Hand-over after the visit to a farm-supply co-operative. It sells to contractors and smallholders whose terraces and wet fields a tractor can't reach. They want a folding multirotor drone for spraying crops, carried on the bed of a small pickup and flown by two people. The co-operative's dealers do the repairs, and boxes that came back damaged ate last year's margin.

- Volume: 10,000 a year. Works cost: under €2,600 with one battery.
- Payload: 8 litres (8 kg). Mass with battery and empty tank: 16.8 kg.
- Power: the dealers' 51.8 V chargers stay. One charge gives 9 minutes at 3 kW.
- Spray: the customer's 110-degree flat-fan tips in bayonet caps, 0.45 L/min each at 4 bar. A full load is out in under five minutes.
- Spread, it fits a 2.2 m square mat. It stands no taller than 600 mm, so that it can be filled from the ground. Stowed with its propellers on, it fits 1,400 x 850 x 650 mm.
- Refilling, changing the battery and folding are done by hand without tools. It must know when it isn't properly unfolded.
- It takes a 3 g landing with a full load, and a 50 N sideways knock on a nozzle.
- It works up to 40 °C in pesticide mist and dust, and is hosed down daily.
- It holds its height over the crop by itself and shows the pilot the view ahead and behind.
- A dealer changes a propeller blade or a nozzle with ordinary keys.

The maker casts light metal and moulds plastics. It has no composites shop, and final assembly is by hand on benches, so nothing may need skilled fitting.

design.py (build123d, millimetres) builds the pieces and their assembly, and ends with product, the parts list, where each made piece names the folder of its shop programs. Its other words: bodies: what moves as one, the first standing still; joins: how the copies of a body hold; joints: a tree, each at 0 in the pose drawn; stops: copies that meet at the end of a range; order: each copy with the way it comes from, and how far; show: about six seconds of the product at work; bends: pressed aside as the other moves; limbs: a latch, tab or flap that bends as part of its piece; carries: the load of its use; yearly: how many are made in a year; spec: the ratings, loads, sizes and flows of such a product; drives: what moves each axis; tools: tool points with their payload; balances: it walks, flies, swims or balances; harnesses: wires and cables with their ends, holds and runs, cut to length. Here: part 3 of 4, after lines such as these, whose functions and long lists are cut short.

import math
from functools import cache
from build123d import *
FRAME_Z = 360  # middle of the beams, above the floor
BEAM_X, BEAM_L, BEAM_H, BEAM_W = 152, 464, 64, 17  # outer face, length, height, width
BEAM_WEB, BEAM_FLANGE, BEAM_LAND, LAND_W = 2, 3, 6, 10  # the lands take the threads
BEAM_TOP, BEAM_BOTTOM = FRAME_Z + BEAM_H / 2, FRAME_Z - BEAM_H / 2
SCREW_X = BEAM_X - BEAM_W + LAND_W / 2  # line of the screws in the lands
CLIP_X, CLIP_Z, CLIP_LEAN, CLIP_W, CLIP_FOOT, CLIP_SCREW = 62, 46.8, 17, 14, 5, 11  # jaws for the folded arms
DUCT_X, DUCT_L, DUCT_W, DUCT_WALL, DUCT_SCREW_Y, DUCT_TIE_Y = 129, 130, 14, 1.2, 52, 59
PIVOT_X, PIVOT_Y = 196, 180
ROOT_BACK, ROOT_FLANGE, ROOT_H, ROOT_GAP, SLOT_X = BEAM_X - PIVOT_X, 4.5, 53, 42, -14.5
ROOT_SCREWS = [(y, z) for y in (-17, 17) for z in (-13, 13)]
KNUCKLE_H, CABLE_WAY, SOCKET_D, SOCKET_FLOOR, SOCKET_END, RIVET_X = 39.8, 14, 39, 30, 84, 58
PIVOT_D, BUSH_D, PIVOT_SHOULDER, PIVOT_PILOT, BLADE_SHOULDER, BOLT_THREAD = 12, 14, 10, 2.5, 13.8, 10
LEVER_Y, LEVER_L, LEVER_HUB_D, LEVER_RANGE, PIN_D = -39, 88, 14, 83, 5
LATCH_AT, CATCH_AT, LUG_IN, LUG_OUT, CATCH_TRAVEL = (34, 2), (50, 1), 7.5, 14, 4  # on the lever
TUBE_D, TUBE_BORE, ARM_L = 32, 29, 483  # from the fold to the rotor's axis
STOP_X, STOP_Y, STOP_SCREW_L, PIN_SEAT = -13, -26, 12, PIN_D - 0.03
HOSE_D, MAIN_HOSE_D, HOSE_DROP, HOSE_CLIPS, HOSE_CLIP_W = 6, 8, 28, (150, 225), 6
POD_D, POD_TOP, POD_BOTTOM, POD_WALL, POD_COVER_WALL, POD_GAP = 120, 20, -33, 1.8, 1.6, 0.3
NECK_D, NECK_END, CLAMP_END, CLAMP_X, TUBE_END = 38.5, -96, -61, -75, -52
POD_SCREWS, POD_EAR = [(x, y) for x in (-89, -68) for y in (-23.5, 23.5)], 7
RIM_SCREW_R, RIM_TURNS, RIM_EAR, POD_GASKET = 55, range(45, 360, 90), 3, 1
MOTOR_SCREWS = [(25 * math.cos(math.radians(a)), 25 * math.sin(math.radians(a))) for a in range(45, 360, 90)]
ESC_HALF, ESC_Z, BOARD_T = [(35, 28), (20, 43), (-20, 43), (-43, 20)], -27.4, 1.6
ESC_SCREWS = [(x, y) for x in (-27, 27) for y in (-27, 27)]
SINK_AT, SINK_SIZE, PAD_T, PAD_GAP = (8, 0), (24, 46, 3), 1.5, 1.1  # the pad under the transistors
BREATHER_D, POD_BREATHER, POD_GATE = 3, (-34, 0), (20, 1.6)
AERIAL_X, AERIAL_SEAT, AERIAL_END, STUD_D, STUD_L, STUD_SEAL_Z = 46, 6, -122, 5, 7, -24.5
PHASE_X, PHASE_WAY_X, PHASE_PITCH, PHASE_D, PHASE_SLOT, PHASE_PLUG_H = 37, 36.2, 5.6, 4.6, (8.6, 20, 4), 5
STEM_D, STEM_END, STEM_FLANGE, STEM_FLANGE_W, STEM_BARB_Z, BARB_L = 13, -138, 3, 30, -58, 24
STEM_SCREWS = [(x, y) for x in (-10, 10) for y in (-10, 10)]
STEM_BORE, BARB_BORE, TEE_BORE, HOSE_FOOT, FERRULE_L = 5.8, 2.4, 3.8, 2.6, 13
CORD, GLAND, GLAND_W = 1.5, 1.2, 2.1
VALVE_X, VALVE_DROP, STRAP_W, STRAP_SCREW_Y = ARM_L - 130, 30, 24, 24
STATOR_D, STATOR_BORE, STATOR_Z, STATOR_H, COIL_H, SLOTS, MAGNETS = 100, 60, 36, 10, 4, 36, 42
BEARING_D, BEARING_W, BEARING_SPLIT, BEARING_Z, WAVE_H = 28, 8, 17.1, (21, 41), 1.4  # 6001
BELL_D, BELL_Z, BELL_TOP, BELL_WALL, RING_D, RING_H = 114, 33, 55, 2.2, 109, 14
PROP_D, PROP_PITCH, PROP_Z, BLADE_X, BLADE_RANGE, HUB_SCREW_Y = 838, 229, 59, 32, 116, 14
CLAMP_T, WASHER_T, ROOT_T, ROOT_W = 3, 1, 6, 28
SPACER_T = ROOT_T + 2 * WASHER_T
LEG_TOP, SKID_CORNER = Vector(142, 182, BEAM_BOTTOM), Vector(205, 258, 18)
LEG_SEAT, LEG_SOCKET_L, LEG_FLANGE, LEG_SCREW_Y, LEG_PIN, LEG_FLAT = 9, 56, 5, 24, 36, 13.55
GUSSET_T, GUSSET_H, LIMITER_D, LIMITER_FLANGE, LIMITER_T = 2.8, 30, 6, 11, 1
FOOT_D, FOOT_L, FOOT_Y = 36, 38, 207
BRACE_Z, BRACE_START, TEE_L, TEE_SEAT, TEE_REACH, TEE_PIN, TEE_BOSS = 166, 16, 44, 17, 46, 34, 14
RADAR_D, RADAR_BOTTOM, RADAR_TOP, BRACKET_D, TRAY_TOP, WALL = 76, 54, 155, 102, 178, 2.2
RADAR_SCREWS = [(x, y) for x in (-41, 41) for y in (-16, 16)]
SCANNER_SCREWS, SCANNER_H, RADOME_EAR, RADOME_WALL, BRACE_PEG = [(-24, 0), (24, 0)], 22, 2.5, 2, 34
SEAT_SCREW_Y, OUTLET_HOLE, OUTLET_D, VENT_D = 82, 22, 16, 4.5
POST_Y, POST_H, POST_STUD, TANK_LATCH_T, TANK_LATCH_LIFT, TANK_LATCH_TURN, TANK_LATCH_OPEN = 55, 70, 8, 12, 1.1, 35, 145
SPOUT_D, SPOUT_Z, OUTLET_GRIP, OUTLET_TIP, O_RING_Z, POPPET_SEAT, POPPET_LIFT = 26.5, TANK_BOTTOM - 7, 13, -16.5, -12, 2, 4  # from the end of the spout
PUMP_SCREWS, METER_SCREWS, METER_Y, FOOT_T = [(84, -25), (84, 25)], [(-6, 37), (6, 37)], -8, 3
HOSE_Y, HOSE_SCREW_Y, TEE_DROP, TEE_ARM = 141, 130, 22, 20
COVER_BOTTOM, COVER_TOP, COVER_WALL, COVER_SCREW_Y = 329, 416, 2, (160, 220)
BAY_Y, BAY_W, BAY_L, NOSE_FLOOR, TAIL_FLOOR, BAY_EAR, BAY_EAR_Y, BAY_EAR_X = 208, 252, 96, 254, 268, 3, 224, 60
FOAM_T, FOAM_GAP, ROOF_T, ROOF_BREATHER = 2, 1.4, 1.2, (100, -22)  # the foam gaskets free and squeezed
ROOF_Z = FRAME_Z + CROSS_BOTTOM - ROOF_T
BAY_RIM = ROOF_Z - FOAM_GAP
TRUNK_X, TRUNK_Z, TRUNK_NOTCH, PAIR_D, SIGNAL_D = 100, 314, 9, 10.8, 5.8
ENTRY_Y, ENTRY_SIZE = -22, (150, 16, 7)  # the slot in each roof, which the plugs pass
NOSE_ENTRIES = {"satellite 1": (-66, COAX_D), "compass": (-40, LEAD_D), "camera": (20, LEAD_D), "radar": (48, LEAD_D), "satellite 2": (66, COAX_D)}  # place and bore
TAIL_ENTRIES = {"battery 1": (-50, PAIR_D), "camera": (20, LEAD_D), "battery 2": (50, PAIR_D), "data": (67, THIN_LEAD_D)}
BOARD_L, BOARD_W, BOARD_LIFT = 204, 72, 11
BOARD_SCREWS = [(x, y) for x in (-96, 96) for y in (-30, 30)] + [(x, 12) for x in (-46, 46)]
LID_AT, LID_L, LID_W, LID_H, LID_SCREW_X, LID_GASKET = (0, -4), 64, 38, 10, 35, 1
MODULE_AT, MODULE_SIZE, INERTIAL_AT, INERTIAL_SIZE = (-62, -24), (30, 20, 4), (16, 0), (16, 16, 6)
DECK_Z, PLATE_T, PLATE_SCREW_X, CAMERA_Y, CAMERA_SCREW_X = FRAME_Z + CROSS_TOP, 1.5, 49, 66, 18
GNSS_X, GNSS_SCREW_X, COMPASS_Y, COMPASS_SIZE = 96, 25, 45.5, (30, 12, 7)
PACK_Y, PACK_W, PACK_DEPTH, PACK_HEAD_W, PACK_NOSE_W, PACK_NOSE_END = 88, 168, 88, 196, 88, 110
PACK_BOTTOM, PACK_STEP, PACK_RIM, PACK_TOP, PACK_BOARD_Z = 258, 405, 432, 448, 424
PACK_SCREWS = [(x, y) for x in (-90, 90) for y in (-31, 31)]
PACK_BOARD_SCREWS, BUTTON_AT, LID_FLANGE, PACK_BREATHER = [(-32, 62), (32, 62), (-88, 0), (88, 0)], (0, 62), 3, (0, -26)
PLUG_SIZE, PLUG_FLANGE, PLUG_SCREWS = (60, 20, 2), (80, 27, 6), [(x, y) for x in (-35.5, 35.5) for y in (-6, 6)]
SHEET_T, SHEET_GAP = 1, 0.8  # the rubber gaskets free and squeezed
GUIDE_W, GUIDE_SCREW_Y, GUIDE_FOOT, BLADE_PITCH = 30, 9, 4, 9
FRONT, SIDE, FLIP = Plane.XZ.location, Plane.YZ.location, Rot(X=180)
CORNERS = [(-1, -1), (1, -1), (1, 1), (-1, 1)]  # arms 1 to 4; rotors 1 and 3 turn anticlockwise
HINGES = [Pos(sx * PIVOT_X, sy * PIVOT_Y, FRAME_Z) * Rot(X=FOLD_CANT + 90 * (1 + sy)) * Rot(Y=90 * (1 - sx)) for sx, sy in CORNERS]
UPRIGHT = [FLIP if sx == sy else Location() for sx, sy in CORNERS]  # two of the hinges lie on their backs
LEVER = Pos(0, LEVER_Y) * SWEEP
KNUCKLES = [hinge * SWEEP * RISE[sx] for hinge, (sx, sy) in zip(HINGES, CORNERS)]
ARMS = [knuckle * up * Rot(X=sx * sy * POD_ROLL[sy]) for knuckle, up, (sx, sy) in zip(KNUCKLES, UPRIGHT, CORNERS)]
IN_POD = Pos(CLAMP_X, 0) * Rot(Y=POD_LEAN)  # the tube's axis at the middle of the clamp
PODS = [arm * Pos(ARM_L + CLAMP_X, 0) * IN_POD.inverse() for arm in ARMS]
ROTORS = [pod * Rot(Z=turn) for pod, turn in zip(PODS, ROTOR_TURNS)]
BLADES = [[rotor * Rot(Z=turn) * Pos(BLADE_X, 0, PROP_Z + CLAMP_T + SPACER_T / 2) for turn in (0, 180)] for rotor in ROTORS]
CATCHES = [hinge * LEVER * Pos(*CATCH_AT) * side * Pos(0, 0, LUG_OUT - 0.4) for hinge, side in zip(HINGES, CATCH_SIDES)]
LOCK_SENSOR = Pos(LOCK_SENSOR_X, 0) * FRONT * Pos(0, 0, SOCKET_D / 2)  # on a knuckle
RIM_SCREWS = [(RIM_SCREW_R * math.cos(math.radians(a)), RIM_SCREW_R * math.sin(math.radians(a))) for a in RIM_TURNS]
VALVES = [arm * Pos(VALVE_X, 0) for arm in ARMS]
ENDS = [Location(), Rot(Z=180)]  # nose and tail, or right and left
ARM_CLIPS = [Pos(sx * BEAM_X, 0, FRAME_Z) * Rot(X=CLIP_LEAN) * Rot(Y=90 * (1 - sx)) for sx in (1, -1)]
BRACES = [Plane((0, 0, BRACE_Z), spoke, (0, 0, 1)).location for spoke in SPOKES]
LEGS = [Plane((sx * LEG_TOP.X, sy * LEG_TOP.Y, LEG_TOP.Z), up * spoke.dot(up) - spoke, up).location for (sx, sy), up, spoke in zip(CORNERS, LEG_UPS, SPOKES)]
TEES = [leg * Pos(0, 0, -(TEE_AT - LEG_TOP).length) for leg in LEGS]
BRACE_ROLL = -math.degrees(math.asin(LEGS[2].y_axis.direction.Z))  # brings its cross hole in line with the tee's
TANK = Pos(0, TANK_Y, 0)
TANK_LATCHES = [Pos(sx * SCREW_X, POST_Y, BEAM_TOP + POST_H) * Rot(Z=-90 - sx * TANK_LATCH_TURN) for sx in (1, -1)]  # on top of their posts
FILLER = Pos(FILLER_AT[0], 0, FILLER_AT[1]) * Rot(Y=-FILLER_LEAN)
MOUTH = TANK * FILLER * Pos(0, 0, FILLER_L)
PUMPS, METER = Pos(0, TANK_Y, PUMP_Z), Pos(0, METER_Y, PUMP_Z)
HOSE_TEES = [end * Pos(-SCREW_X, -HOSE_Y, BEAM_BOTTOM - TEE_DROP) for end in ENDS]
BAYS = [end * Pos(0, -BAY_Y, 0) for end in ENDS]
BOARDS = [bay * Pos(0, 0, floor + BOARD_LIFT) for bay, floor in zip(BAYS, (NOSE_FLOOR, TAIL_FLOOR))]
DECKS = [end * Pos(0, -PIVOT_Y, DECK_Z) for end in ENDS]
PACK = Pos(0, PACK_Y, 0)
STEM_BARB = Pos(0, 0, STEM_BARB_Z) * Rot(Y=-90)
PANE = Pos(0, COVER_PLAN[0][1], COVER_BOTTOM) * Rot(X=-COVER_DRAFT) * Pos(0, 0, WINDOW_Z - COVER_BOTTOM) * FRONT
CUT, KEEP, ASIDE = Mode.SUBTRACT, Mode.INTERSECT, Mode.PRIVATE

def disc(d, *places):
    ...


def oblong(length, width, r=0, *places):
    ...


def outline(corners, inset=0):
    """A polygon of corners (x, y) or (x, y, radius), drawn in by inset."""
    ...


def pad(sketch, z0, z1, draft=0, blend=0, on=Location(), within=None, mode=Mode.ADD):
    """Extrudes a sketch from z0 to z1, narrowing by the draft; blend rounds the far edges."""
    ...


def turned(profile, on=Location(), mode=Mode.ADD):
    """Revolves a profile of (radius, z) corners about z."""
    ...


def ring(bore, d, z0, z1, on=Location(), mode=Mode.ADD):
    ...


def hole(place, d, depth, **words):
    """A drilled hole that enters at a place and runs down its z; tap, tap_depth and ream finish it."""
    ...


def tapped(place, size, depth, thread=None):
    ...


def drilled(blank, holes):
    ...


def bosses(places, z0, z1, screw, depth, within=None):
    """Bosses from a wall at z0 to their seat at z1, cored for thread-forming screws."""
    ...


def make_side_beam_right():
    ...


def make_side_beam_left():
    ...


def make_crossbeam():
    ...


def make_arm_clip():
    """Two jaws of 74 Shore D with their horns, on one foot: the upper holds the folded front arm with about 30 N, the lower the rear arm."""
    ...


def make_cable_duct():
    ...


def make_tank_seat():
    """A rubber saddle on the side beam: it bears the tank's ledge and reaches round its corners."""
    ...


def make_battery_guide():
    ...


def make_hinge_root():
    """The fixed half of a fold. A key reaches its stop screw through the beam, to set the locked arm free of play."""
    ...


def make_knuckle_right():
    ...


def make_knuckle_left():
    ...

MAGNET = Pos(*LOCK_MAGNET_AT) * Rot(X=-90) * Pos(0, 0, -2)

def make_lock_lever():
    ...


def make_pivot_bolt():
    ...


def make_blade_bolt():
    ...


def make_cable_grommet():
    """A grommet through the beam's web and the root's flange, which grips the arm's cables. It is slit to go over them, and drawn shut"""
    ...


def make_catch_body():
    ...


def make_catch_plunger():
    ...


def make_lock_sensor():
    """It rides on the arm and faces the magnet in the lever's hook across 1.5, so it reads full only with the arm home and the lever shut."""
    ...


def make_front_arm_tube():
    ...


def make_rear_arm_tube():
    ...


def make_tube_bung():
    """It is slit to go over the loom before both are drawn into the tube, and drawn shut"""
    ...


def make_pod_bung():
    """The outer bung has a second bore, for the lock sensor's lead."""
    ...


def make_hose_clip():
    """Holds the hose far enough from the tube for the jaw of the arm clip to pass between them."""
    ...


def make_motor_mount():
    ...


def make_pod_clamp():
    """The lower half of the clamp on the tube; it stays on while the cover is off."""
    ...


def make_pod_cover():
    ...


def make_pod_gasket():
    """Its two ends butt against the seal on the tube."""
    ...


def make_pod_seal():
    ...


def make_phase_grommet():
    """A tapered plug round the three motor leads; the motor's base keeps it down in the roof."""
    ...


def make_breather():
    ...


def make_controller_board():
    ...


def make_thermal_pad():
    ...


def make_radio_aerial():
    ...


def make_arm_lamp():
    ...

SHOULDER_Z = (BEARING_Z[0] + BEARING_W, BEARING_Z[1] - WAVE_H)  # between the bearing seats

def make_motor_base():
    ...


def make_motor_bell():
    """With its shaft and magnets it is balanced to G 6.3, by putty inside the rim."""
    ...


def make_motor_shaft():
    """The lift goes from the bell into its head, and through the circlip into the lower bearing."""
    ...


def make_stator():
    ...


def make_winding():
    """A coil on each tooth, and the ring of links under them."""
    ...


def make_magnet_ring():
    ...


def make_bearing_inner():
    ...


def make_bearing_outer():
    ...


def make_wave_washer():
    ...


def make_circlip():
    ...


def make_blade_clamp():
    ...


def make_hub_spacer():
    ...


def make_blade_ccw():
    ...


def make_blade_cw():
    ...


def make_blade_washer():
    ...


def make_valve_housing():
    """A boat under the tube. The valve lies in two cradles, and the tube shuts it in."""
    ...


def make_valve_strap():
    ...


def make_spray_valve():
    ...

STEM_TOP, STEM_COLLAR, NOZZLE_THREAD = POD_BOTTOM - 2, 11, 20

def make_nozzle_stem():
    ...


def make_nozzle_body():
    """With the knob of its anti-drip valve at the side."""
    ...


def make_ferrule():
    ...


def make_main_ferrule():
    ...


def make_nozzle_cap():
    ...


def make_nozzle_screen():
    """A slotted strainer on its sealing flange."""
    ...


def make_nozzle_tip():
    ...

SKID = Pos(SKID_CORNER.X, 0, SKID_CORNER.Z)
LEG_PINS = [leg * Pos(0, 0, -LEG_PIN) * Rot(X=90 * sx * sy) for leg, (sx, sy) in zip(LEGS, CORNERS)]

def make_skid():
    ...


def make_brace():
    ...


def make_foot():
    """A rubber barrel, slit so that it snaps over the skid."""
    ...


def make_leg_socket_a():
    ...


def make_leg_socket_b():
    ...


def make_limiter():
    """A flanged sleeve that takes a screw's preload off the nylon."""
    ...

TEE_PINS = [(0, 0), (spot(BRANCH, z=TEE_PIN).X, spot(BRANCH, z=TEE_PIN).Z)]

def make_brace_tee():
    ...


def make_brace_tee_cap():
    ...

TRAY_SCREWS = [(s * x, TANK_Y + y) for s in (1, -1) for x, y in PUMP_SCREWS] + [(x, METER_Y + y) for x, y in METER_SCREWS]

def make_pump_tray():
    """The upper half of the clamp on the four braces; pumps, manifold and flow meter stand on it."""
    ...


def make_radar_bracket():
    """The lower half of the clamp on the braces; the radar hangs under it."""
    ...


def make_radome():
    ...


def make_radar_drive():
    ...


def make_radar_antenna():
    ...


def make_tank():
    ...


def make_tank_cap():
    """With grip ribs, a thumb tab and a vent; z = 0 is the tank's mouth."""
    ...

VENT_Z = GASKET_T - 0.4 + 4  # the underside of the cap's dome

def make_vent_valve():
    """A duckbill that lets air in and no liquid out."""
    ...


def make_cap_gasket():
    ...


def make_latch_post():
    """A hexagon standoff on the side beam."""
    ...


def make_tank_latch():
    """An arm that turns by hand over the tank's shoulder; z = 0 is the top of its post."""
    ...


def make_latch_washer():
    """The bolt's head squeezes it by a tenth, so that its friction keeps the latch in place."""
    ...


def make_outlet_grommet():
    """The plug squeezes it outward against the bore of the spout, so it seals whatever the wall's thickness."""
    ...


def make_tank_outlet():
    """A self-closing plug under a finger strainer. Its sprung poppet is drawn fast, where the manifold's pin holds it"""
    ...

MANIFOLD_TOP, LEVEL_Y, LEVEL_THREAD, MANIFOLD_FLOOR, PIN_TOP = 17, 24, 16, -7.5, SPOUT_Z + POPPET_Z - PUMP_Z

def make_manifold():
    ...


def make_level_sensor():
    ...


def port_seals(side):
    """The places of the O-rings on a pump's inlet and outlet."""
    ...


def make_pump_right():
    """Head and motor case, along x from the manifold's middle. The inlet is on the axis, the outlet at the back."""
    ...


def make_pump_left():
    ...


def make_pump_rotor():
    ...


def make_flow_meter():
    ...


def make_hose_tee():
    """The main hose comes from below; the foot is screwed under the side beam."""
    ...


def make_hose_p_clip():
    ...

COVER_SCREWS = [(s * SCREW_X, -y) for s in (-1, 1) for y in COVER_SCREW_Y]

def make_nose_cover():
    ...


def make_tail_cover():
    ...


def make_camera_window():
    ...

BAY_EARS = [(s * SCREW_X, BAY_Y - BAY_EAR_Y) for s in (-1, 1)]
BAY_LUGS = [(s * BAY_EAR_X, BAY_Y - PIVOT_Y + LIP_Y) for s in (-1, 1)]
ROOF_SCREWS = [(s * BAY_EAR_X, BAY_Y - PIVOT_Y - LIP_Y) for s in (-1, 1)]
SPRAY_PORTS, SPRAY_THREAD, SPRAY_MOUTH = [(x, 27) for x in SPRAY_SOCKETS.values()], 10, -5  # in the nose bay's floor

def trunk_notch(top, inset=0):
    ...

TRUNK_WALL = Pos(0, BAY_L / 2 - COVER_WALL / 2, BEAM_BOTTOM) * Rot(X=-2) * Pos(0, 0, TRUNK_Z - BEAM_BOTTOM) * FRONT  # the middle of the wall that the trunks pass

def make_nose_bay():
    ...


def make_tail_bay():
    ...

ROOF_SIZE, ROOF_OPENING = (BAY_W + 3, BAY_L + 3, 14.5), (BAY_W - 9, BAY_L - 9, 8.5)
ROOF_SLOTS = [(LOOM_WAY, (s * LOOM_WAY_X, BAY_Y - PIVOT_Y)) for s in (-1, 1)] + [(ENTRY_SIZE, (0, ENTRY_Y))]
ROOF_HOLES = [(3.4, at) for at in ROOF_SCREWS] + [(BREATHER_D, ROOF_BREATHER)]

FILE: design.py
@cache
def make_bay_roof():
    """Bonded and screwed under the crossbeam, whose inside leads the arm looms out of the bay."""
    with BuildPart() as roof:
        pad(oblong(*ROOF_SIZE), 0, ROOF_T)
        for sketch in [oblong(*size, at) for size, at in ROOF_SLOTS] + [disc(d, at) for d, at in ROOF_HOLES]:
            pad(sketch, 0, ROOF_T, mode=CUT)
    return roof.part


@cache
def make_bay_gasket():
    with BuildPart() as gasket:
        pad(oblong(*ROOF_SIZE), 0, FOAM_T)
        pad(oblong(*ROOF_OPENING), 0, FOAM_T, mode=CUT)
    return gasket.part


def cable_seal(entries):
    """A grommet for the roof's slot. It is slit from the side to each bore, and drawn shut"""
    length, width, r = ENTRY_SIZE
    with BuildPart() as seal:
        pad(oblong(length + 1.6, width + 1.6, r + 0.8), 0, ROOF_T)  # the slot squeezes it by a tenth, which also shuts its slits
        pad(oblong(length + 5, width + 5, r + 2.5), ROOF_T, ROOF_T + 2.5, 10)
        pad(oblong(length + 3, width + 3, r + 1.5), 0, -2, 40)
        for x, d in entries.values():
            pad(disc(d, (x, 0)), -2, ROOF_T + 2.5, mode=CUT)
    return seal.part


def make_nose_cable_seal():
    return cable_seal(NOSE_ENTRIES)


def make_tail_cable_seal():
    return cable_seal(TAIL_ENTRIES)


@cache
def trunk_grommet(bore):
    """It is wedged in a notch of a bay, under the roof's gasket. It is slit from above for the trunk, and drawn shut"""
    top = BAY_RIM - TRUNK_Z
    with BuildPart() as seal:
        pad(trunk_notch(top, -0.3), -COVER_WALL / 2, COVER_WALL / 2)
        for side in (1, -1):
            pad(trunk_notch(top, -1.5), side * COVER_WALL / 2, side * (COVER_WALL / 2 + 1.5))
        pad(disc(bore), -3, 3, mode=CUT)
    return seal.part


def make_power_grommet():
    return trunk_grommet(PAIR_D)


def make_signal_grommet():
    return trunk_grommet(SIGNAL_D)


@cache
def make_spray_socket():
    """A sealed M8 socket that is soldered under the board and screwed into the floor; z = 0 is the floor's underside."""
    shoulder = COVER_WALL + SHEET_GAP
    with BuildPart() as body:
        turned([(0, SPRAY_MOUTH), (SPRAY_THREAD / 2, SPRAY_MOUTH), (SPRAY_THREAD / 2, shoulder), (7, shoulder), (7, shoulder + 3), (4.5, shoulder + 3), (4.5, BOARD_LIFT), (0, BOARD_LIFT)])
    return body.part


@cache
def make_socket_nut():
    with BuildPart() as nut:
        with BuildSketch():
            RegularPolygon(6.5, 6, major_radius=False)
            Circle(SPRAY_THREAD / 2, mode=CUT)
        extrude(amount=-3)
    return nut.part


SOCKET_GASKET = (96, 16, 7)


def make_socket_gasket():
    with BuildPart() as gasket:
        pad(oblong(*SOCKET_GASKET), 0, SHEET_T)
        pad(disc(SPRAY_THREAD, *[(x, 0) for x, y in SPRAY_PORTS]), 0, SHEET_T, mode=CUT)
    return gasket.part


LID_SCREWS = [(LID_AT[0] + s * LID_SCREW_X, LID_AT[1]) for s in (-1, 1)]


def bay_board(holes):
    with BuildPart() as board:
        pad(oblong(BOARD_L, BOARD_W, 4), 0, BOARD_T)
        pad(disc(3.2, *holes), 0, BOARD_T, mode=CUT)
    return board.part


def make_flight_board():
    return bay_board(BOARD_SCREWS + LID_SCREWS)


def make_power_board():
    return bay_board(BOARD_SCREWS)


def lid_outline():
    half = [(LID_L / 2, -LID_W / 2, 4), (LID_L / 2, -6, 1.5), (LID_SCREW_X + 4.5, -4, 3), (LID_SCREW_X + 4.5, 4, 3), (LID_L / 2, 6, 1.5), (LID_L / 2, LID_W / 2, 4)]
    return half + [(-x, -y, r) for x, y, r in half]


LID_HOLES = [tapped(Pos(s * LID_SCREW_X, 0) * FLIP, 3, 9) for s in (-1, 1)] + [hole(Pos(9, -10, LID_H), 2, 4)]  # the last is the barometer's static port
LID_ROOM = (LID_L - 5, LID_W - 5, 2)


def avionics_lid_casting():
    """A finned shield over the flight controller and its sensors."""
    with BuildPart() as lid:
        pad(oblong(LID_L, LID_W, 4), 0, LID_H, 2, 1.5)
        pad(oblong(2 * LID_SCREW_X + 8, 8, 3), 0, 5.5, 2)
        pad(oblong(2.4, LID_W - 6, 1.1, *[(x, 0) for x in range(-24, 25, 6)]), LID_H - 0.5, LID_H + 6, 3)
        pad(oblong(*LID_ROOM), 0, LID_H - 1.8, 3.5, 0.8, mode=CUT)
    return lid.part


def make_avionics_lid():
    return drilled(avionics_lid_casting(), LID_HOLES)


def make_avionics_gasket():
    with BuildPart() as gasket:
        pad(outline(lid_outline()), 0, LID_GASKET)
        pad(oblong(*LID_ROOM), 0, LID_GASKET, mode=CUT)
        pad(disc(3.2, (-LID_SCREW_X, 0), (LID_SCREW_X, 0)), 0, LID_GASKET, mode=CUT)
    return gasket.part


def make_radio_module():
    with BuildPart() as module:
        pad(oblong(*MODULE_SIZE[:2], 1), 0, MODULE_SIZE[2])
    return module.part


def make_satellite_module():
    return make_radio_module()


def make_inertial_unit():
    with BuildPart() as module:
        pad(oblong(*INERTIAL_SIZE[:2], 1), 0, INERTIAL_SIZE[2])
    return module.part


def make_compass():
    with BuildPart() as module:
        pad(oblong(*COMPASS_SIZE[:2], 2), 0, COMPASS_SIZE[2], blend=1)
    return module.part


PLATE_OUTLINE = [(56, 14, 5), (-56, 14, 5), (-56, -12, 5), (-25, -16, 5), (-25, -CAMERA_Y - 8, 5), (25, -CAMERA_Y - 8, 5), (25, -16, 5), (56, -12, 5)]
PLATE_HOLES = [(3.4, (s * x, y)) for s in (-1, 1) for x, y in ((PLATE_SCREW_X, 0), (CAMERA_SCREW_X, -CAMERA_Y))] + [(12, (0, 4 - CAMERA_Y))]


@cache
def make_sensor_plate():
    with BuildPart() as plate:
        pad(outline(PLATE_OUTLINE), 0, PLATE_T)
        for d, at in PLATE_HOLES:
            pad(disc(d, at), 0, PLATE_T, mode=CUT)
    return plate.part


@cache
def make_camera():
    """The lens between its two lamps."""
    with BuildPart() as camera:
        pad(oblong(60, 22, 3, (0, 2)), 0, 16, blend=2)
        turned([(0, 0), (6.5, 0), (6.5, 11.5), (5, 11.5), (5, 11), (0, 11.8)], Pos(0, 0, 7.5) * FRONT)
        pad(disc(11, (-20, 7.5), (20, 7.5)), 0, 11, on=FRONT)
        pad(disc(3, (-CAMERA_SCREW_X, 0), (CAMERA_SCREW_X, 0)), 0, 8, mode=CUT)
    return camera.part


def deck_feet():
    pad(oblong(2 * PLATE_SCREW_X + 10, 14, 4), 0, BAY_EAR)
    pad(disc(3.4, (-PLATE_SCREW_X, 0), (PLATE_SCREW_X, 0)), 0, BAY_EAR, mode=CUT)


def make_upward_radar():
    with BuildPart() as radar:
        deck_feet()
        pad(oblong(56, 50, 6, (0, -13)), 0, 20, 3, 3)
    return radar.part


def make_satellite_antenna():
    with BuildPart() as antenna:
        pad(disc(40), 0, 20, 4, 6)
        pad(oblong(2 * GNSS_SCREW_X + 9, 10, 4), 0, BAY_EAR)
        pad(disc(3.4, (-GNSS_SCREW_X, 0), (GNSS_SCREW_X, 0)), 0, BAY_EAR, mode=CUT)
    return antenna.part


# ======== Battery

CONTACTS = [((k - 2.5) * BLADE_PITCH, 0) for k in range(6)]
SOCKET_H = PACK_STEP - DECK_Z - PLATE_T - 0.5


def make_battery_socket():
    with BuildPart() as socket:
        deck_feet()
        pad(oblong(82, 26, 3), 0, SOCKET_H - 3, blend=1.5)
        pad(oblong(62, 22, 3), 0, SOCKET_H, blend=1)
        pad(oblong(1.5, 12, 0, *CONTACTS), SOCKET_H, SOCKET_H + 14, blend=0.5)
    return socket.part


PLUG_SEAT, PLUG_FLANGE_T = WALL + SHEET_GAP, 7


def make_battery_plug():
    """Four screws hold its flange on the case's floor, so that mating puts no force on the board."""
    with BuildPart() as plug:
        pad(oblong(*PLUG_SIZE), 0, PACK_BOARD_Z - PACK_STEP)
        pad(oblong(*PLUG_FLANGE), PLUG_SEAT, PLUG_SEAT + PLUG_FLANGE_T)
        pad(disc(3, *PLUG_SCREWS), PLUG_SEAT, PLUG_SEAT + PLUG_FLANGE_T, mode=CUT)
        pad(oblong(1.5, 12.6, 0, *CONTACTS), 0, 15, mode=CUT)  # sprung contacts
        pad(oblong(3.5, 14.6, 0, *CONTACTS), 0, 1.7, 30, mode=CUT)
    return plug.part


def make_plug_gasket():
    with BuildPart() as gasket:
        pad(oblong(*PLUG_FLANGE), 0, SHEET_T)
        pad(oblong(*PLUG_SIZE), 0, SHEET_T, mode=CUT)
        pad(disc(3.2, *PLUG_SCREWS), 0, SHEET_T, mode=CUT)
    return gasket.part


def pack_outline(inset=0):
    half = [(PACK_HEAD_W / 2, -PACK_DEPTH / 2 - 1, 9), (PACK_HEAD_W / 2, PACK_DEPTH / 2 + 1, 9), (PACK_NOSE_W / 2, PACK_DEPTH / 2 + 1, 3), (PACK_NOSE_W / 2, PACK_NOSE_END, 9)]
    return outline(half + [(-x, y, r) for x, y, r in half[::-1]], inset)


def make_battery_case():
    with BuildPart() as case:
        pad(pack_outline(), PACK_RIM, PACK_STEP, 1, 2)
        pad(oblong(PACK_W, PACK_DEPTH, 9), PACK_STEP + 3, PACK_BOTTOM, 0.6, 4)
        pad(oblong(PACK_W + 10, 3, 1.2, *[(0, s * (GUIDE_W / 2 + 1.7)) for s in (-1, 1)]), PACK_STEP + 1, PACK_STEP - 70, 0.5)  # ribs beside the guides
        pad(pack_outline(WALL), PACK_RIM, PACK_STEP + WALL, 1, mode=CUT)
        pad(oblong(PACK_W - 2 * WALL, PACK_DEPTH - 2 * WALL, 9 - WALL), PACK_STEP + 3, PACK_BOTTOM + WALL, 0.6, 4 - WALL, mode=CUT)
        pad(oblong(60.4, 20.4, 2, (0, PIVOT_Y - PACK_Y)), PACK_STEP, PACK_STEP + WALL, mode=CUT)
        pad(disc(3.4, *PLUG_SCREWS), PACK_STEP, PACK_STEP + WALL, on=Pos(0, PIVOT_Y - PACK_Y), mode=CUT)
        pad(oblong(300, 300), PACK_RIM - FOAM_GAP, PACK_RIM, mode=CUT)  # room for the gasket; the lid seats on the bosses
        bosses(PACK_SCREWS, PACK_STEP + 1, PACK_RIM, 2.9, 12)
        bosses(PACK_BOARD_SCREWS, PACK_STEP + 1, PACK_BOARD_Z, 2.9, 12)
    return case.part


def make_battery_gasket():
    with BuildPart() as gasket:
        pad(pack_outline(), 0, FOAM_T)
        pad(pack_outline(4), 0, FOAM_T, mode=CUT)
    return gasket.part


GRIP_L, GRIP_W, GRIP_H, GRIP_GAP = 132, 20, 40, (96, 28)


def make_battery_lid():
    top = PACK_TOP + GRIP_H
    with BuildPart() as lid:
        pad(pack_outline(), PACK_RIM, PACK_RIM + LID_FLANGE, 1)
        pad(pack_outline(1.6), PACK_RIM, PACK_TOP, 2, 3)
        pad(oblong(GRIP_L, GRIP_W, 6), PACK_TOP - 1, top, 1, 1)
        pad(pack_outline(1.6 + WALL), PACK_RIM, PACK_TOP - WALL, 2, 0.8, mode=CUT)
        for side in (1, -1):
            pad(oblong(*GRIP_GAP, 4, (0, PACK_TOP + GRIP_GAP[1] / 2 + 0.5)), side * GRIP_W / 2, 0, 1, on=FRONT, mode=CUT)
        pad(oblong(GRIP_L - 6, GRIP_W - 6, 3.5), top, top - 8.5, 1, mode=CUT)
        pad(oblong(11, GRIP_W - 7, 3, *[(s * (GRIP_L + GRIP_GAP[0] - 1) / 4, 0) for s in (-1, 1)]), top - 8, PACK_TOP, 1, mode=CUT)
        for x, y in PACK_SCREWS:
            pad(oblong(13, 13, 3, (x - math.copysign(1, x), y)), PACK_TOP - 1.5, PACK_RIM, 1)
            pad(oblong(18, 8, 3.5, (x + math.copysign(4, x), y)), PACK_TOP, PACK_RIM + LID_FLANGE, 1, mode=CUT)
        pad(disc(3.2, *PACK_SCREWS), PACK_RIM, PACK_RIM + LID_FLANGE, mode=CUT)
        pad(disc(14, BUTTON_AT), PACK_TOP - WALL, PACK_TOP, mode=CUT)
        pad(disc(BREATHER_D, PACK_BREATHER), PACK_TOP - WALL, PACK_TOP, mode=CUT)
    return lid.part


def make_battery_button():
    """A rubber key whose stem stands 0.7 over the switch of the management board; z = 0 is the lid's underside."""
    stem = PACK_BOARD_Z + BOARD_T + 5.7 - PACK_TOP + WALL
    with BuildPart() as button:
        turned([(0, stem), (2, stem), (2.5, 2), (6, 2), (6, -1.2), (10, -1.2), (10, 0), (7.2, 0), (7.2, WALL), (7.9, WALL), (7.9, WALL + 0.5), (7, WALL + 1.2), (0, WALL + 1.2)])
    return button.part


CELLS, CELL_T, CELL_W, CELL_H, TAB_X, COMB_Y = 14, 11, 74, 156, 66, -30
TAB_SIZE, TAB_SLOT, SENSE_PINS = (1, 16), (1.6, 18), [(2.54 * ((CELLS - 1) / 2 - k), COMB_Y) for k in range(CELLS)]
CELL_PAD, CELL_PAD_T, CELL_PAD_Z = (66, 100, 4), 6, PACK_STEP - 52
CELL_PADS = ([PACK * end * Pos(x, -CELL_W / 2, CELL_PAD_Z) * FRONT for end in ENDS for x in (-36, 36)]
             + [PACK * end * Pos(CELLS * CELL_T / 2, 0, CELL_PAD_Z) * SIDE for end in ENDS])


def make_cell_stack():
    """Fourteen pouch cells in series; the two end straps and the row of sense pins pass through the board and are soldered from above."""
    tips = PACK_BOARD_Z + BOARD_T + 2 - PACK_BOTTOM - WALL
    with BuildPart() as stack:
        pad(oblong(CELL_T, CELL_W, 3, *[((k - (CELLS - 1) / 2) * CELL_T, 0) for k in range(CELLS)]), 0, CELL_H)
        pad(oblong(*TAB_SIZE, 0, (-TAB_X, 0), (TAB_X, 0)), CELL_H, tips)
        pad(oblong(38, 4, 0, (0, COMB_Y)), CELL_H, CELL_H + 3)
        pad(oblong(0.64, 0.64, 0, *SENSE_PINS), CELL_H, tips)
    return stack.part


@cache
def make_cell_pad():
    """Foam that holds the stack on all four sides and gives as the cells swell."""
    with BuildPart() as sheet:
        pad(oblong(*CELL_PAD), 0, CELL_PAD_T)
    return sheet.part


PACK_BOARD_HALF = [(80, -38), (80, -10), (93, -10), (93, 10), (80, 10), (80, 38), (38, 38), (38, 104)]
PACK_BOARD_OUTLINE = PACK_BOARD_HALF + [(-x, y) for x, y in PACK_BOARD_HALF[::-1]]


def make_battery_board():
    with BuildPart() as board:
        pad(outline([(x, y, 4) for x, y in PACK_BOARD_OUTLINE]), 0, BOARD_T)
        pad(disc(3.2, *PACK_BOARD_SCREWS), 0, BOARD_T, mode=CUT)
        pad(oblong(*TAB_SLOT, 0.75, (-TAB_X, 0), (TAB_X, 0)), 0, BOARD_T, mode=CUT)
        pad(disc(1.2, *SENSE_PINS), 0, BOARD_T, mode=CUT)
    return board.part


# ======== Standard parts

def socket_screw(d, length, head, key):
    with BuildPart() as screw:
        turned([(0, -length), (0.38 * d, -length), (d / 2, 0.12 * d - length), (d / 2, 0), *head, (0, head[-1][1])])
        with BuildSketch(Plane.XY.offset(head[-1][1])):
            RegularPolygon(key / 2, 6, major_radius=False)
        extrude(amount=-0.55 * head[-1][1], mode=CUT)
    return screw.part


@cache
def make_cap_screw(d, length):
    """ISO 4762"""
    r, key = {3: (2.75, 2.5), 4: (3.5, 3), 5: (4.25, 4)}[d]
    return socket_screw(d, length, [(r, 0), (r, 0.9 * d), (0.9 * r, d)], key)


@cache
def make_button_screw(d, length):
    """ISO 7380"""
    return socket_screw(d, length, [(0.95 * d, 0), (0.95 * d, 0.08 * d), (0.78 * d, 0.34 * d, 0.6 * d), (0.42 * d, 0.55 * d)], {3: 2, 4: 2.5, 5: 3}[d])


@cache
def make_stop_screw():
    """ISO 4026, M6"""
    with BuildPart() as screw:
        turned([(0, -STOP_SCREW_L), (2.4, -STOP_SCREW_L), (3, 0.6 - STOP_SCREW_L), (3, 0), (0, 0)])
        with BuildSketch():
            RegularPolygon(1.5, 6, major_radius=False)
        extrude(amount=-4.5, mode=CUT)
    return screw.part


@cache
def make_o_ring(bore):
    with BuildPart() as seal:
        Torus((bore + CORD) / 2, CORD / 2)
    return seal.part


@cache
def make_tapping_screw(d, length):
    with BuildPart() as screw:
        turned([(0, -length), (0.1 * d, -length), (d / 2, 0.8 * d - length), (d / 2, 0), (0.95 * d, 0), (0.95 * d, 0.48 * d), (0.62 * d, 0.83 * d), (0, 0.83 * d)])
        for turn in (0, 90):
            pad(oblong(d, 0.22 * d), 0.83 * d, 0.3 * d, on=Rot(Z=turn), mode=CUT)
    return screw.part


@cache
def make_lock_nut(d):
    """ISO 10511"""
    r, hexagon, height = {4: (3.5, 3.2, 5), 6: (5, 5.2, 7)}[d]
    with BuildPart() as nut:
        with BuildSketch():
            RegularPolygon(r, 6, major_radius=False)
        extrude(amount=height)
        turned([(d / 2, 0), (r - 0.1, 0), (r + 0.9, 0.7), (r + 0.9, hexagon - 0.7), (r - 0.1, hexagon), (r - 0.3, hexagon), (r - 0.3, height - 0.7), (0.8 * r, height), (d / 2, height)], mode=KEEP)
    return nut.part


NUT_WASHER_T = 1.6


@cache
def make_nut_washer():
    """ISO 7089, M6"""
    with BuildPart() as washer:
        ring(6.4, 12, 0, NUT_WASHER_T)
    return washer.part


@cache
def make_clinch_nut():
    with BuildPart() as nut:
        turned([(2, -0.9), (2.7, -0.9), (2.7, 0), (3.95, 0), (3.95, 2), (2, 2)])
    return nut.part


@cache
def make_dowel_pin(length):
    with BuildPart() as pin:
        ring(0, PIN_D, 0, length)
        chamfer(pin.edges().filter_by(GeomType.CIRCLE), 0.5)
    return pin.part


BLIND_RIVET_D = 4  # body diameter
BLIND_RIVET_GRIP = 5.2  # socket and tube
BLIND_RIVET_HEAD = 8.4  # head diameter
BLIND_RIVET_RIM = 0.59  # thickness of the head's rim, over the sheet
BLIND_RIVET_CROWN = 1.7  # height of the head over the sheet
BLIND_RIVET_SINK = 0.0  # depth of the 120 degree countersink, 0 for a dome head
BLIND_RIVET_BULB = 5.8  # diameter of the set blind end
BLIND_RIVET_MANDREL = 2.45  # mandrel diameter


def make_blind_rivet_body():
    bore, back = BLIND_RIVET_MANDREL / 2, -BLIND_RIVET_GRIP
    with BuildPart() as body:
        with BuildSketch(Plane.XZ):
            with BuildLine():
                Polyline((BLIND_RIVET_HEAD / 2, BLIND_RIVET_RIM), (BLIND_RIVET_HEAD / 2, 0), (BLIND_RIVET_D / 2, -BLIND_RIVET_SINK), (BLIND_RIVET_D / 2, back))
                Spline((BLIND_RIVET_D / 2, back), (BLIND_RIVET_BULB / 2, back - 0.4 * BLIND_RIVET_D), (0.54 * BLIND_RIVET_D, back - BLIND_RIVET_D), tangents=((1, 0), (-0.2, -1)))  # swollen by the mandrel
                Polyline((0.54 * BLIND_RIVET_D, back - BLIND_RIVET_D), (bore, back - BLIND_RIVET_D), (bore, BLIND_RIVET_CROWN))
                ThreePointArc((bore, BLIND_RIVET_CROWN), (0.32 * BLIND_RIVET_HEAD, BLIND_RIVET_RIM + 0.72 * (BLIND_RIVET_CROWN - BLIND_RIVET_RIM)), (BLIND_RIVET_HEAD / 2, BLIND_RIVET_RIM))
            make_face()
        revolve(axis=Axis.Z)
    return body.part


def make_blind_rivet_mandrel():
    top, tail = 0.3 * BLIND_RIVET_CROWN, -BLIND_RIVET_GRIP - BLIND_RIVET_D
    with BuildPart() as mandrel:
        with Locations((0, 0, (top + tail) / 2)):
            Cylinder(BLIND_RIVET_MANDREL / 2, top - tail)  # broken off inside the head
        with Locations((0, 0, tail - 0.2 * BLIND_RIVET_D)):
            Cylinder(0.46 * BLIND_RIVET_D, 0.4 * BLIND_RIVET_D)
        fillet(mandrel.edges().group_by(Axis.Z)[0], 0.25 * BLIND_RIVET_D)
    return mandrel.part


FLANGED_BUSH_BORE = PIVOT_D  # shaft diameter
FLANGED_BUSH_OD = BUSH_D  # housing bore
FLANGED_BUSH_L = 7  # length in all, flange included
FLANGED_BUSH_FLANGE = 20  # flange diameter
FLANGED_BUSH_T = 1  # flange thickness
FLANGED_BUSH_CH = 0.8  # length of the lead-in outside


def make_flanged_bush_bush():
    with BuildPart() as bush:
        with Locations((0, 0, FLANGED_BUSH_T - FLANGED_BUSH_L)):
            Cylinder(FLANGED_BUSH_OD / 2, FLANGED_BUSH_L, align=(Align.CENTER, Align.CENTER, Align.MIN))
        chamfer(bush.edges().filter_by(GeomType.CIRCLE).sort_by(Axis.Z)[0], FLANGED_BUSH_CH, FLANGED_BUSH_CH * math.tan(math.radians(30)), reference=bush.faces().filter_by(GeomType.CYLINDER)[0])
        Cylinder(FLANGED_BUSH_FLANGE / 2, FLANGED_BUSH_T, align=(Align.CENTER, Align.CENTER, Align.MIN))
        Cylinder(FLANGED_BUSH_BORE / 2, 3 * FLANGED_BUSH_L, mode=Mode.SUBTRACT)
        rims = bush.edges().filter_by(GeomType.CIRCLE)
        chamfer(rims.group_by(Axis.Z)[-1].sort_by(SortBy.RADIUS)[0], 0.3 * FLANGED_BUSH_T)
        fillet(rims.group_by(Axis.Z)[-1].sort_by(SortBy.RADIUS)[-1], 0.2 * FLANGED_BUSH_T)
    return bush.part


def make_magnet():
    with BuildPart() as magnet:
        ring(0, 5, 0, 2)
    return magnet.part


# ======== Assembly

UNDER_BEAMS = [end * Pos(0, 0, BEAM_BOTTOM) for end in ENDS]
RADAR = Pos(0, 0, RADAR_TOP)
MODULES = [board * Pos(*MODULE_AT, BOARD_T) for board in BOARDS]
CAMERAS = [deck * Pos(0, -CAMERA_Y, PLATE_T) for deck in DECKS]
ANTENNAS = [DECKS[0] * Pos(s * GNSS_X, 0) for s in (-1, 1)]
P_CLIPS = [under * Pos(SCREW_X, -HOSE_Y) for under in UNDER_BEAMS]
RIVETS = [place * side * Pos(RIVET_X, 0, SOCKET_D / 2) for place in KNUCKLES for side in UPRIGHT[:2]]
FERRULES = [pod * STEM_BARB * Pos(0, 0, BARB_L) for pod in PODS] + [tee * Rot(Y=turn) * Pos(0, 0, TEE_ARM) for tee in HOSE_TEES for turn in (90, -90)]
BUNG_X = (SOCKET_FLOOR + 7, ARM_L + CLAMP_X - 16)
LIMITERS = [Pos(sx * SCREW_X, sy * LEG_TOP.Y + s * LEG_SCREW_Y, BEAM_BOTTOM - LEG_FLANGE) for sx, sy in CORNERS for s in (-1, 1)]
ROOFS = [bay * Pos(0, 0, ROOF_Z) for bay in BAYS]
TRUNK_WAYS = [[BAYS[k] * Pos(TRUNK_X, 0) * TRUNK_WALL, BAYS[1 - k] * Pos(-TRUNK_X, 0) * TRUNK_WALL] for k in (0, 1)]  # of the power trunk and of the signal trunk
SPRAY_PLACES = [BAYS[0] * Pos(x, y, NOSE_FLOOR) for x, y in SPRAY_PORTS]

COMPASS, PLUG, SPOUT = DECKS[0] * Pos(0, -COMPASS_Y, PLATE_T), Pos(0, PIVOT_Y, PACK_STEP), TANK * Pos(0, 0, SPOUT_Z)
BREATHERS = ([pod * Pos(*POD_BREATHER, POD_BOTTOM + POD_COVER_WALL) for pod in PODS] + [roof * Pos(*ROOF_BREATHER, ROOF_T) for roof in ROOFS]
             + [PACK * Pos(*PACK_BREATHER, PACK_TOP - WALL) * FLIP])

if __name__ == "__main__":
    root, pivot_bush, pivot_bolt, lever, magnet = make_hinge_root(), make_flanged_bush_bush(), make_pivot_bolt(), make_lock_lever(), make_magnet()
    knuckle_right, knuckle_left, front_tube, rear_tube = make_knuckle_right(), make_knuckle_left(), make_front_arm_tube(), make_rear_arm_tube()
    mount, pod_cover, base, bell, shaft = make_motor_mount(), make_pod_cover(), make_motor_base(), make_motor_bell(), make_motor_shaft()
    stator, winding, magnet_ring, controller = make_stator(), make_winding(), make_magnet_ring(), make_controller_board()
    pod_clamp, pod_gasket, pod_seal, phase_grommet = make_pod_clamp(), make_pod_gasket(), make_pod_seal(), make_phase_grommet()
    blade_ccw, blade_cw, clamp, spacer, blade_bolt = make_blade_ccw(), make_blade_cw(), make_blade_clamp(), make_hub_spacer(), make_blade_bolt()
    housing, strap, valve, stem = make_valve_housing(), make_valve_strap(), make_spray_valve(), make_nozzle_stem()
    crossbeam, arm_clip, guide, skid, tee = make_crossbeam(), make_arm_clip(), make_battery_guide(), make_skid(), make_brace_tee()
    socket_a, socket_b, tee_cap, rivet, mandrel = make_leg_socket_a(), make_leg_socket_b(), make_brace_tee_cap(), make_blind_rivet_body(), make_blind_rivet_mandrel()
    assembly = Compound(children=[
        *[Pos(0, s * PIVOT_Y, FRAME_Z) * crossbeam for s in (-1, 1)],  # Crossbeam
        Pos(BEAM_X, 0, FRAME_Z) * make_side_beam_right(),  # Side beam right-1
        Pos(-BEAM_X, 0, FRAME_Z) * make_side_beam_left(),  # Side beam left-1
        *[place * arm_clip for place in ARM_CLIPS],  # Arm clip
        *[place * SIDE * Pos(0, s * CLIP_SCREW, -BEAM_WEB) * FLIP * make_clinch_nut() for place in ARM_CLIPS for s in (-1, 1)],  # Clinch nut
        *[place * SIDE * Pos(0, s * CLIP_SCREW, CLIP_FOOT) * make_button_screw(4, 10) for place in ARM_CLIPS for s in (-1, 1)],  # Clip screw
        *[under * Pos(DUCT_X, 0) * make_cable_duct() for under in UNDER_BEAMS],  # Cable duct
        *[under * Pos(SCREW_X, s * DUCT_SCREW_Y, -DUCT_WALL) * FLIP * make_button_screw(3, 8) for under in UNDER_BEAMS for s in (-1, 1)],  # Duct screw
        *[TANK * end * Pos(0, 0, BEAM_TOP) * make_tank_seat() for end in ENDS],  # Tank seat
        *[TANK * end * Pos(SCREW_X, s * SEAT_SCREW_Y, BEAM_TOP + BAY_EAR) * make_button_screw(3, 10) for end in ENDS for s in (-1, 1)],  # Seat screw
        *[PACK * end * Pos(0, 0, BEAM_TOP) * guide for end in ENDS],  # Battery guide
        *[PACK * end * Pos(SCREW_X, s * GUIDE_SCREW_Y, BEAM_TOP + GUIDE_FOOT) * make_button_screw(4, 10) for end in ENDS for s in (-1, 1)],  # Guide screw

        *[hinge * root for hinge in HINGES],  # Hinge root
        *[hinge * SIDE * Pos(y, z, ROOT_BACK + ROOT_FLANGE) * make_cap_screw(5, 16) for hinge in HINGES for y, z in ROOT_SCREWS],  # Root screw
        *[hinge * SIDE * Pos(0, 0, ROOT_BACK - BEAM_WEB) * make_cable_grommet() for hinge in HINGES],  # Cable grommet
        *[place * LOCK_SENSOR * make_lock_sensor() for place in KNUCKLES],  # Lock sensor
        *[hinge * Pos(STOP_X - STOP_SCREW_L, STOP_Y) * Rot(Y=-90) * make_stop_screw() for hinge in HINGES],  # Stop screw
        *[hinge * side * Pos(0, 0, ROOT_GAP / 2) * FLIP * pivot_bush for hinge in HINGES for side in UPRIGHT[:2]],  # Pivot bush
        *[hinge * side * Pos(0, 0, KNUCKLE_H / 2 - PIVOT_PILOT + PIVOT_SHOULDER) * pivot_bolt for hinge in HINGES for side in UPRIGHT[:2]],  # Pivot bolt
        *[hinge * LEVER * lever for hinge in HINGES],  # Lock lever
        *[hinge * LEVER * MAGNET * magnet for hinge in HINGES],  # Lock magnet
        *[hinge * LEVER * Pos(0, 0, -25) * make_dowel_pin(50) for hinge in HINGES],  # Lever pin
        *[hinge * LEVER * Pos(*LATCH_AT, -LUG_OUT) * make_dowel_pin(2 * LUG_OUT) for hinge in HINGES],  # Latch pin
        *[place * make_catch_body() for place in CATCHES],  # Catch body
        *[place * make_catch_plunger() for place in CATCHES],  # Catch plunger
        *[KNUCKLES[k] * knuckle_right for k in (1, 2)],  # Knuckle right
        *[KNUCKLES[k] * knuckle_left for k in (0, 3)],  # Knuckle left
        *[place * front_tube for place in KNUCKLES[:2]],  # Front arm tube
        *[place * rear_tube for place in KNUCKLES[2:]],  # Rear arm tube
        *[place * rivet for place in RIVETS],  # Tube rivet
        *[place * mandrel for place in RIVETS],  # Rivet mandrel
        *[arm * Pos(BUNG_X[0], 0) * SIDE * make_tube_bung() for arm in ARMS],  # Tube bung
        *[arm * Pos(BUNG_X[1], 0) * SIDE * make_pod_bung() for arm in ARMS],  # Pod bung
        *[arm * Pos(x, 0) * SIDE * make_hose_clip() for arm in ARMS for x in HOSE_CLIPS],  # Hose clip

        *[pod * mount for pod in PODS],  # Motor mount
        *[pod * pod_clamp for pod in PODS],  # Pod clamp
        *[pod * Pos(x, y, -POD_GAP - POD_EAR) * FLIP * make_cap_screw(4, 16) for pod in PODS for x, y in POD_SCREWS],  # Pod screw
        *[pod * pod_cover for pod in PODS],  # Pod cover
        *[pod * Pos(x, y, -POD_GAP - RIM_EAR) * FLIP * make_cap_screw(3, 10) for pod in PODS for x, y in RIM_SCREWS],  # Rim screw
        *[pod * pod_gasket for pod in PODS],  # Pod gasket
        *[pod * IN_POD * SIDE * pod_seal for pod in PODS],  # Pod seal
        *[pod * Pos(PHASE_WAY_X, 0, POD_TOP) * phase_grommet for pod in PODS],  # Phase grommet
        *[pod * Pos(AERIAL_X, 0, STUD_SEAL_Z) * make_o_ring(7.5) for pod in PODS],  # Stud O-ring
        *[place * make_breather() for place in BREATHERS],  # Breather
        *[pod * Pos(0, 0, ESC_Z) * controller for pod in PODS],  # Controller board
        *[pod * Pos(*SINK_AT, ESC_Z - PAD_T) * make_thermal_pad() for pod in PODS],  # Thermal pad
        *[pod * Pos(x, y, ESC_Z) * FLIP * make_button_screw(3, 8) for pod in PODS for x, y in ESC_SCREWS],  # Controller screw
        *[pod * Pos(AERIAL_X, 0) * make_arm_lamp() for pod in PODS[:2]],  # Arm lamp
        *[pod * Pos(AERIAL_X, 0) * make_radio_aerial() for pod in PODS[2:]],  # Radio aerial
        *[pod * base for pod in PODS],  # Motor base
        *[pod * Pos(x, y, POD_TOP - 4) * FLIP * make_cap_screw(4, 12) for pod in PODS for x, y in MOTOR_SCREWS],  # Motor screw
        *[pod * Pos(0, 0, STATOR_Z) * stator for pod in PODS],  # Stator
        *[pod * Pos(0, 0, STATOR_Z + STATOR_H / 2) * winding for pod in PODS],  # Winding
        *[pod * Pos(0, 0, z) * make_bearing_outer() for pod in PODS for z in BEARING_Z],  # Bearing outer
        *[pod * Pos(0, 0, z) * make_bearing_inner() for pod in PODS for z in BEARING_Z],  # Bearing inner
        *[pod * Pos(0, 0, SHOULDER_Z[1]) * make_wave_washer() for pod in PODS],  # Wave washer
        *[rotor * shaft for rotor in ROTORS],  # Motor shaft
        *[rotor * Pos(0, 0, BEARING_Z[0] - 1) * make_circlip() for rotor in ROTORS],  # Circlip
        *[rotor * bell for rotor in ROTORS],  # Motor bell
        *[rotor * Pos(0, 0, BELL_Z + 1) * magnet_ring for rotor in ROTORS],  # Magnet ring
        *[rotor * Pos(0, 0, PROP_Z + z) * clamp for rotor in ROTORS for z in (0, CLAMP_T + SPACER_T)],  # Blade clamp
        *[rotor * Pos(0, 0, PROP_Z + CLAMP_T) * spacer for rotor in ROTORS],  # Hub spacer
        *[rotor * Pos(0, s * HUB_SCREW_Y, PROP_Z + 2 * CLAMP_T + SPACER_T) * make_button_screw(5, 22) for rotor in ROTORS for s in (-1, 1)],  # Hub screw
        *[place * blade_ccw for place in BLADES[0] + BLADES[2]],  # Blade ccw
        *[place * blade_cw for place in BLADES[1] + BLADES[3]],  # Blade cw
        *[place * Pos(0, 0, z) * make_blade_washer() for pair in BLADES for place in pair for z in (-SPACER_T / 2, ROOT_T / 2)],  # Blade washer
        *[place * blade_bolt for place in [at * Pos(0, 0, SPACER_T / 2 + CLAMP_T) for pair in BLADES for at in pair] + [at * Pos(0, 0, BLADE_SHOULDER) for at in TANK_LATCHES]],  # Blade bolt
        *[place * FLIP * Pos(0, 0, SPACER_T / 2 + CLAMP_T) * make_nut_washer() for pair in BLADES for place in pair],  # Nut washer
        *[place * FLIP * Pos(0, 0, SPACER_T / 2 + CLAMP_T + NUT_WASHER_T) * make_lock_nut(6) for pair in BLADES for place in pair],  # Blade nut

        *[place * housing for place in VALVES],  # Valve housing
        *[place * strap for place in VALVES],  # Valve strap
        *[place * Pos(0, 0, -VALVE_DROP) * valve for place in VALVES],  # Spray valve
        *[place * Pos(0, s * STRAP_SCREW_Y, POD_GAP + 3) * make_tapping_screw(2.9, 13) for place in VALVES for s in (-1, 1)],  # Strap screw
        *[pod * stem for pod in PODS],  # Nozzle stem
        *[pod * Pos(x, y, STEM_TOP - STEM_FLANGE) * FLIP * make_button_screw(3, 8) for pod in PODS for x, y in STEM_SCREWS],  # Stem screw
        *[pod * Pos(0, 0, STEM_END - STEM_COLLAR - GLAND / 2) * make_o_ring(11) for pod in PODS],  # Nozzle O-ring
        *[pod * Pos(0, 0, STEM_END) * make_nozzle_body() for pod in PODS],  # Nozzle body
        *[pod * Pos(0, 0, STEM_END) * make_nozzle_screen() for pod in PODS],  # Nozzle screen
        *[pod * Pos(0, 0, STEM_END) * make_nozzle_tip() for pod in PODS],  # Nozzle tip
        *[pod * Pos(0, 0, STEM_END) * make_nozzle_cap() for pod in PODS],  # Nozzle cap

        *[end * SKID * skid for end in ENDS],  # Skid
        *[Pos(sx * SKID_CORNER.X, sy * FOOT_Y, SKID_CORNER.Z) * FRONT * make_foot() for sx, sy in CORNERS],  # Foot
        *[leg * socket_a for leg in LEGS[0::2]],  # Leg socket a
        *[leg * socket_b for leg in LEGS[1::2]],  # Leg socket b
        *[place * make_limiter() for place in LIMITERS],  # Limiter
        *[place * FLIP * Pos(0, 0, LIMITER_T) * make_cap_screw(4, 12) for place in LIMITERS],  # Socket screw
        *[pin * Pos(0, 0, LEG_FLAT) * make_cap_screw(4, 35) for pin in LEG_PINS],  # Leg screw
        *[pin * FLIP * Pos(0, 0, LEG_FLAT) * make_lock_nut(4) for pin in LEG_PINS],  # Leg nut
        *[place * tee for place in TEES],  # Brace tee
        *[place * tee_cap for place in TEES],  # Brace tee cap
        *[place * FRONT * Pos(x, z, TEE_BOSS) * make_tapping_screw(3.5, 32) for place in TEES for x, z in TEE_PINS],  # Tee screw
        *[place * Rot(X=BRACE_ROLL * sx * sy) * make_brace() for place, (sx, sy) in zip(BRACES, CORNERS)],  # Brace
        Pos(0, 0, BRACE_Z) * make_pump_tray(),  # Pump tray-1
        Pos(0, 0, BRACE_Z) * make_radar_bracket(),  # Radar bracket-1
        RADAR * make_radome(),  # Radome-1
        RADAR * make_radar_drive(),  # Radar drive-1
        RADAR * make_radar_antenna(),  # Radar antenna-1
        *[RADAR * Pos(x, y, WALL) * make_button_screw(3, 8) for x, y in SCANNER_SCREWS],  # Scanner screw
        *[RADAR * Pos(x, y, -RADOME_EAR) * FLIP * make_tapping_screw(3.5, 22) for x, y in RADAR_SCREWS],  # Radar screw

        PUMPS * make_manifold(),  # Manifold-1
        PUMPS * FRONT * Pos(0, 0, LEVEL_Y) * make_level_sensor(),  # Level sensor-1
        PUMPS * FRONT * Pos(0, 0, LEVEL_Y + GLAND / 2) * make_o_ring(8.5),  # Sensor O-ring-1
        *[PUMPS * place * make_o_ring(7.5) for side in (1, -1) for place in port_seals(side)],  # Port O-ring
        PUMPS * make_pump_right(),  # Pump right-1
        PUMPS * make_pump_left(),  # Pump left-1
        *[PUMPS * end * make_pump_rotor() for end in ENDS],  # Pump rotor
        METER * make_flow_meter(),  # Flow meter-1
        *[Pos(x, y, TRAY_TOP + FOOT_T) * make_tapping_screw(3.5, 13) for x, y in TRAY_SCREWS],  # Pump screw
        *[place * make_hose_tee() for place in HOSE_TEES],  # Hose tee
        *[place * make_ferrule() for place in FERRULES],  # Ferrule
        *[place * FLIP * Pos(0, 0, TEE_ARM) * make_main_ferrule() for place in HOSE_TEES],  # Main ferrule
        *[place * make_hose_p_clip() for place in P_CLIPS],  # Hose P-clip
        *[under * Pos(s * SCREW_X, -HOSE_SCREW_Y, -HOSE_FOOT) * FLIP * make_button_screw(4, 10) for under in UNDER_BEAMS for s in (-1, 1)],  # Hose screw
        TANK * FILLER * make_tank(),  # Tank-1
        MOUTH * make_tank_cap(),  # Tank cap-1
        MOUTH * Pos(0, 0, -0.4) * make_cap_gasket(),  # Cap gasket-1
        MOUTH * Pos(0, 0, VENT_Z) * make_vent_valve(),  # Vent valve-1
        SPOUT * make_outlet_grommet(),  # Outlet grommet-1
        SPOUT * make_tank_outlet(),  # Tank outlet-1
        SPOUT * Pos(0, 0, O_RING_Z) * make_o_ring(13.5),  # Outlet O-ring-1
        *[place * Pos(0, 0, -POST_H) * make_latch_post() for place in TANK_LATCHES],  # Latch post
        *[place * make_tank_latch() for place in TANK_LATCHES],  # Tank latch
        *[place * Pos(0, 0, TANK_LATCH_T) * make_latch_washer() for place in TANK_LATCHES],  # Latch washer

        make_nose_cover(),  # Nose cover-1
        ENDS[1] * make_tail_cover(),  # Tail cover-1
        *[end * PANE * make_camera_window() for end in ENDS],  # Camera window
        *[end * Pos(x, y, BEAM_TOP + BAY_EAR) * make_button_screw(3, 10) for end in ENDS for x, y in COVER_SCREWS],  # Cover screw
        BAYS[0] * make_nose_bay(),  # Nose bay-1
        BAYS[1] * make_tail_bay(),  # Tail bay-1
        *[roof * make_bay_roof() for roof in ROOFS],  # Bay roof
        *[roof * Pos(x, y) * FLIP * make_button_screw(3, 6) for roof in ROOFS for x, y in ROOF_SCREWS],  # Roof screw
        *[roof * Pos(0, 0, -FOAM_T) * make_bay_gasket() for roof in ROOFS],  # Bay gasket
        ROOFS[0] * Pos(0, ENTRY_Y) * make_nose_cable_seal(),  # Nose cable seal-1
        ROOFS[1] * Pos(0, ENTRY_Y) * make_tail_cable_seal(),  # Tail cable seal-1
        *[place * make_power_grommet() for place in TRUNK_WAYS[0]],  # Power grommet
        *[place * make_signal_grommet() for place in TRUNK_WAYS[1]],  # Signal grommet
        *[place * make_spray_socket() for place in SPRAY_PLACES[::4]],  # Pump socket
        SPRAY_PLACES[1] * make_spray_socket(),  # Radar socket-1
        SPRAY_PLACES[2] * make_spray_socket(),  # Level socket-1
        SPRAY_PLACES[3] * make_spray_socket(),  # Meter socket-1
        SPRAY_PLACES[2] * Pos(0, 0, COVER_WALL) * make_socket_gasket(),  # Socket gasket-1
        *[place * make_socket_nut() for place in SPRAY_PLACES],  # Socket nut
        *[place * Pos(x, y, BEAM_BOTTOM - BAY_EAR) * FLIP * make_button_screw(3, 10) for place in BAYS for x, y in BAY_EARS],  # Bay screw
        *[place * Pos(x, y, BEAM_BOTTOM - BAY_EAR) * FLIP * make_button_screw(3, 16) for place in BAYS for x, y in BAY_LUGS],  # Bay lug screw
        BOARDS[0] * make_flight_board(),  # Flight board-1
        BOARDS[1] * make_power_board(),  # Power board-1
        *[board * Pos(x, y, BOARD_T) * make_tapping_screw(2.9, 9.5) for board in BOARDS for x, y in BOARD_SCREWS],  # Board screw
        BOARDS[0] * Pos(*LID_AT, BOARD_T) * make_avionics_gasket(),  # Avionics gasket-1
        BOARDS[0] * Pos(*LID_AT, BOARD_T + LID_GASKET - 0.2) * make_avionics_lid(),  # Avionics lid-1
        *[BOARDS[0] * Pos(x, y) * FLIP * make_button_screw(3, 8) for x, y in LID_SCREWS],  # Avionics screw
        MODULES[0] * make_satellite_module(),  # Satellite module-1
        MODULES[1] * make_radio_module(),  # Radio module-1
        BOARDS[0] * Pos(*INERTIAL_AT, BOARD_T) * make_inertial_unit(),  # Inertial unit-1
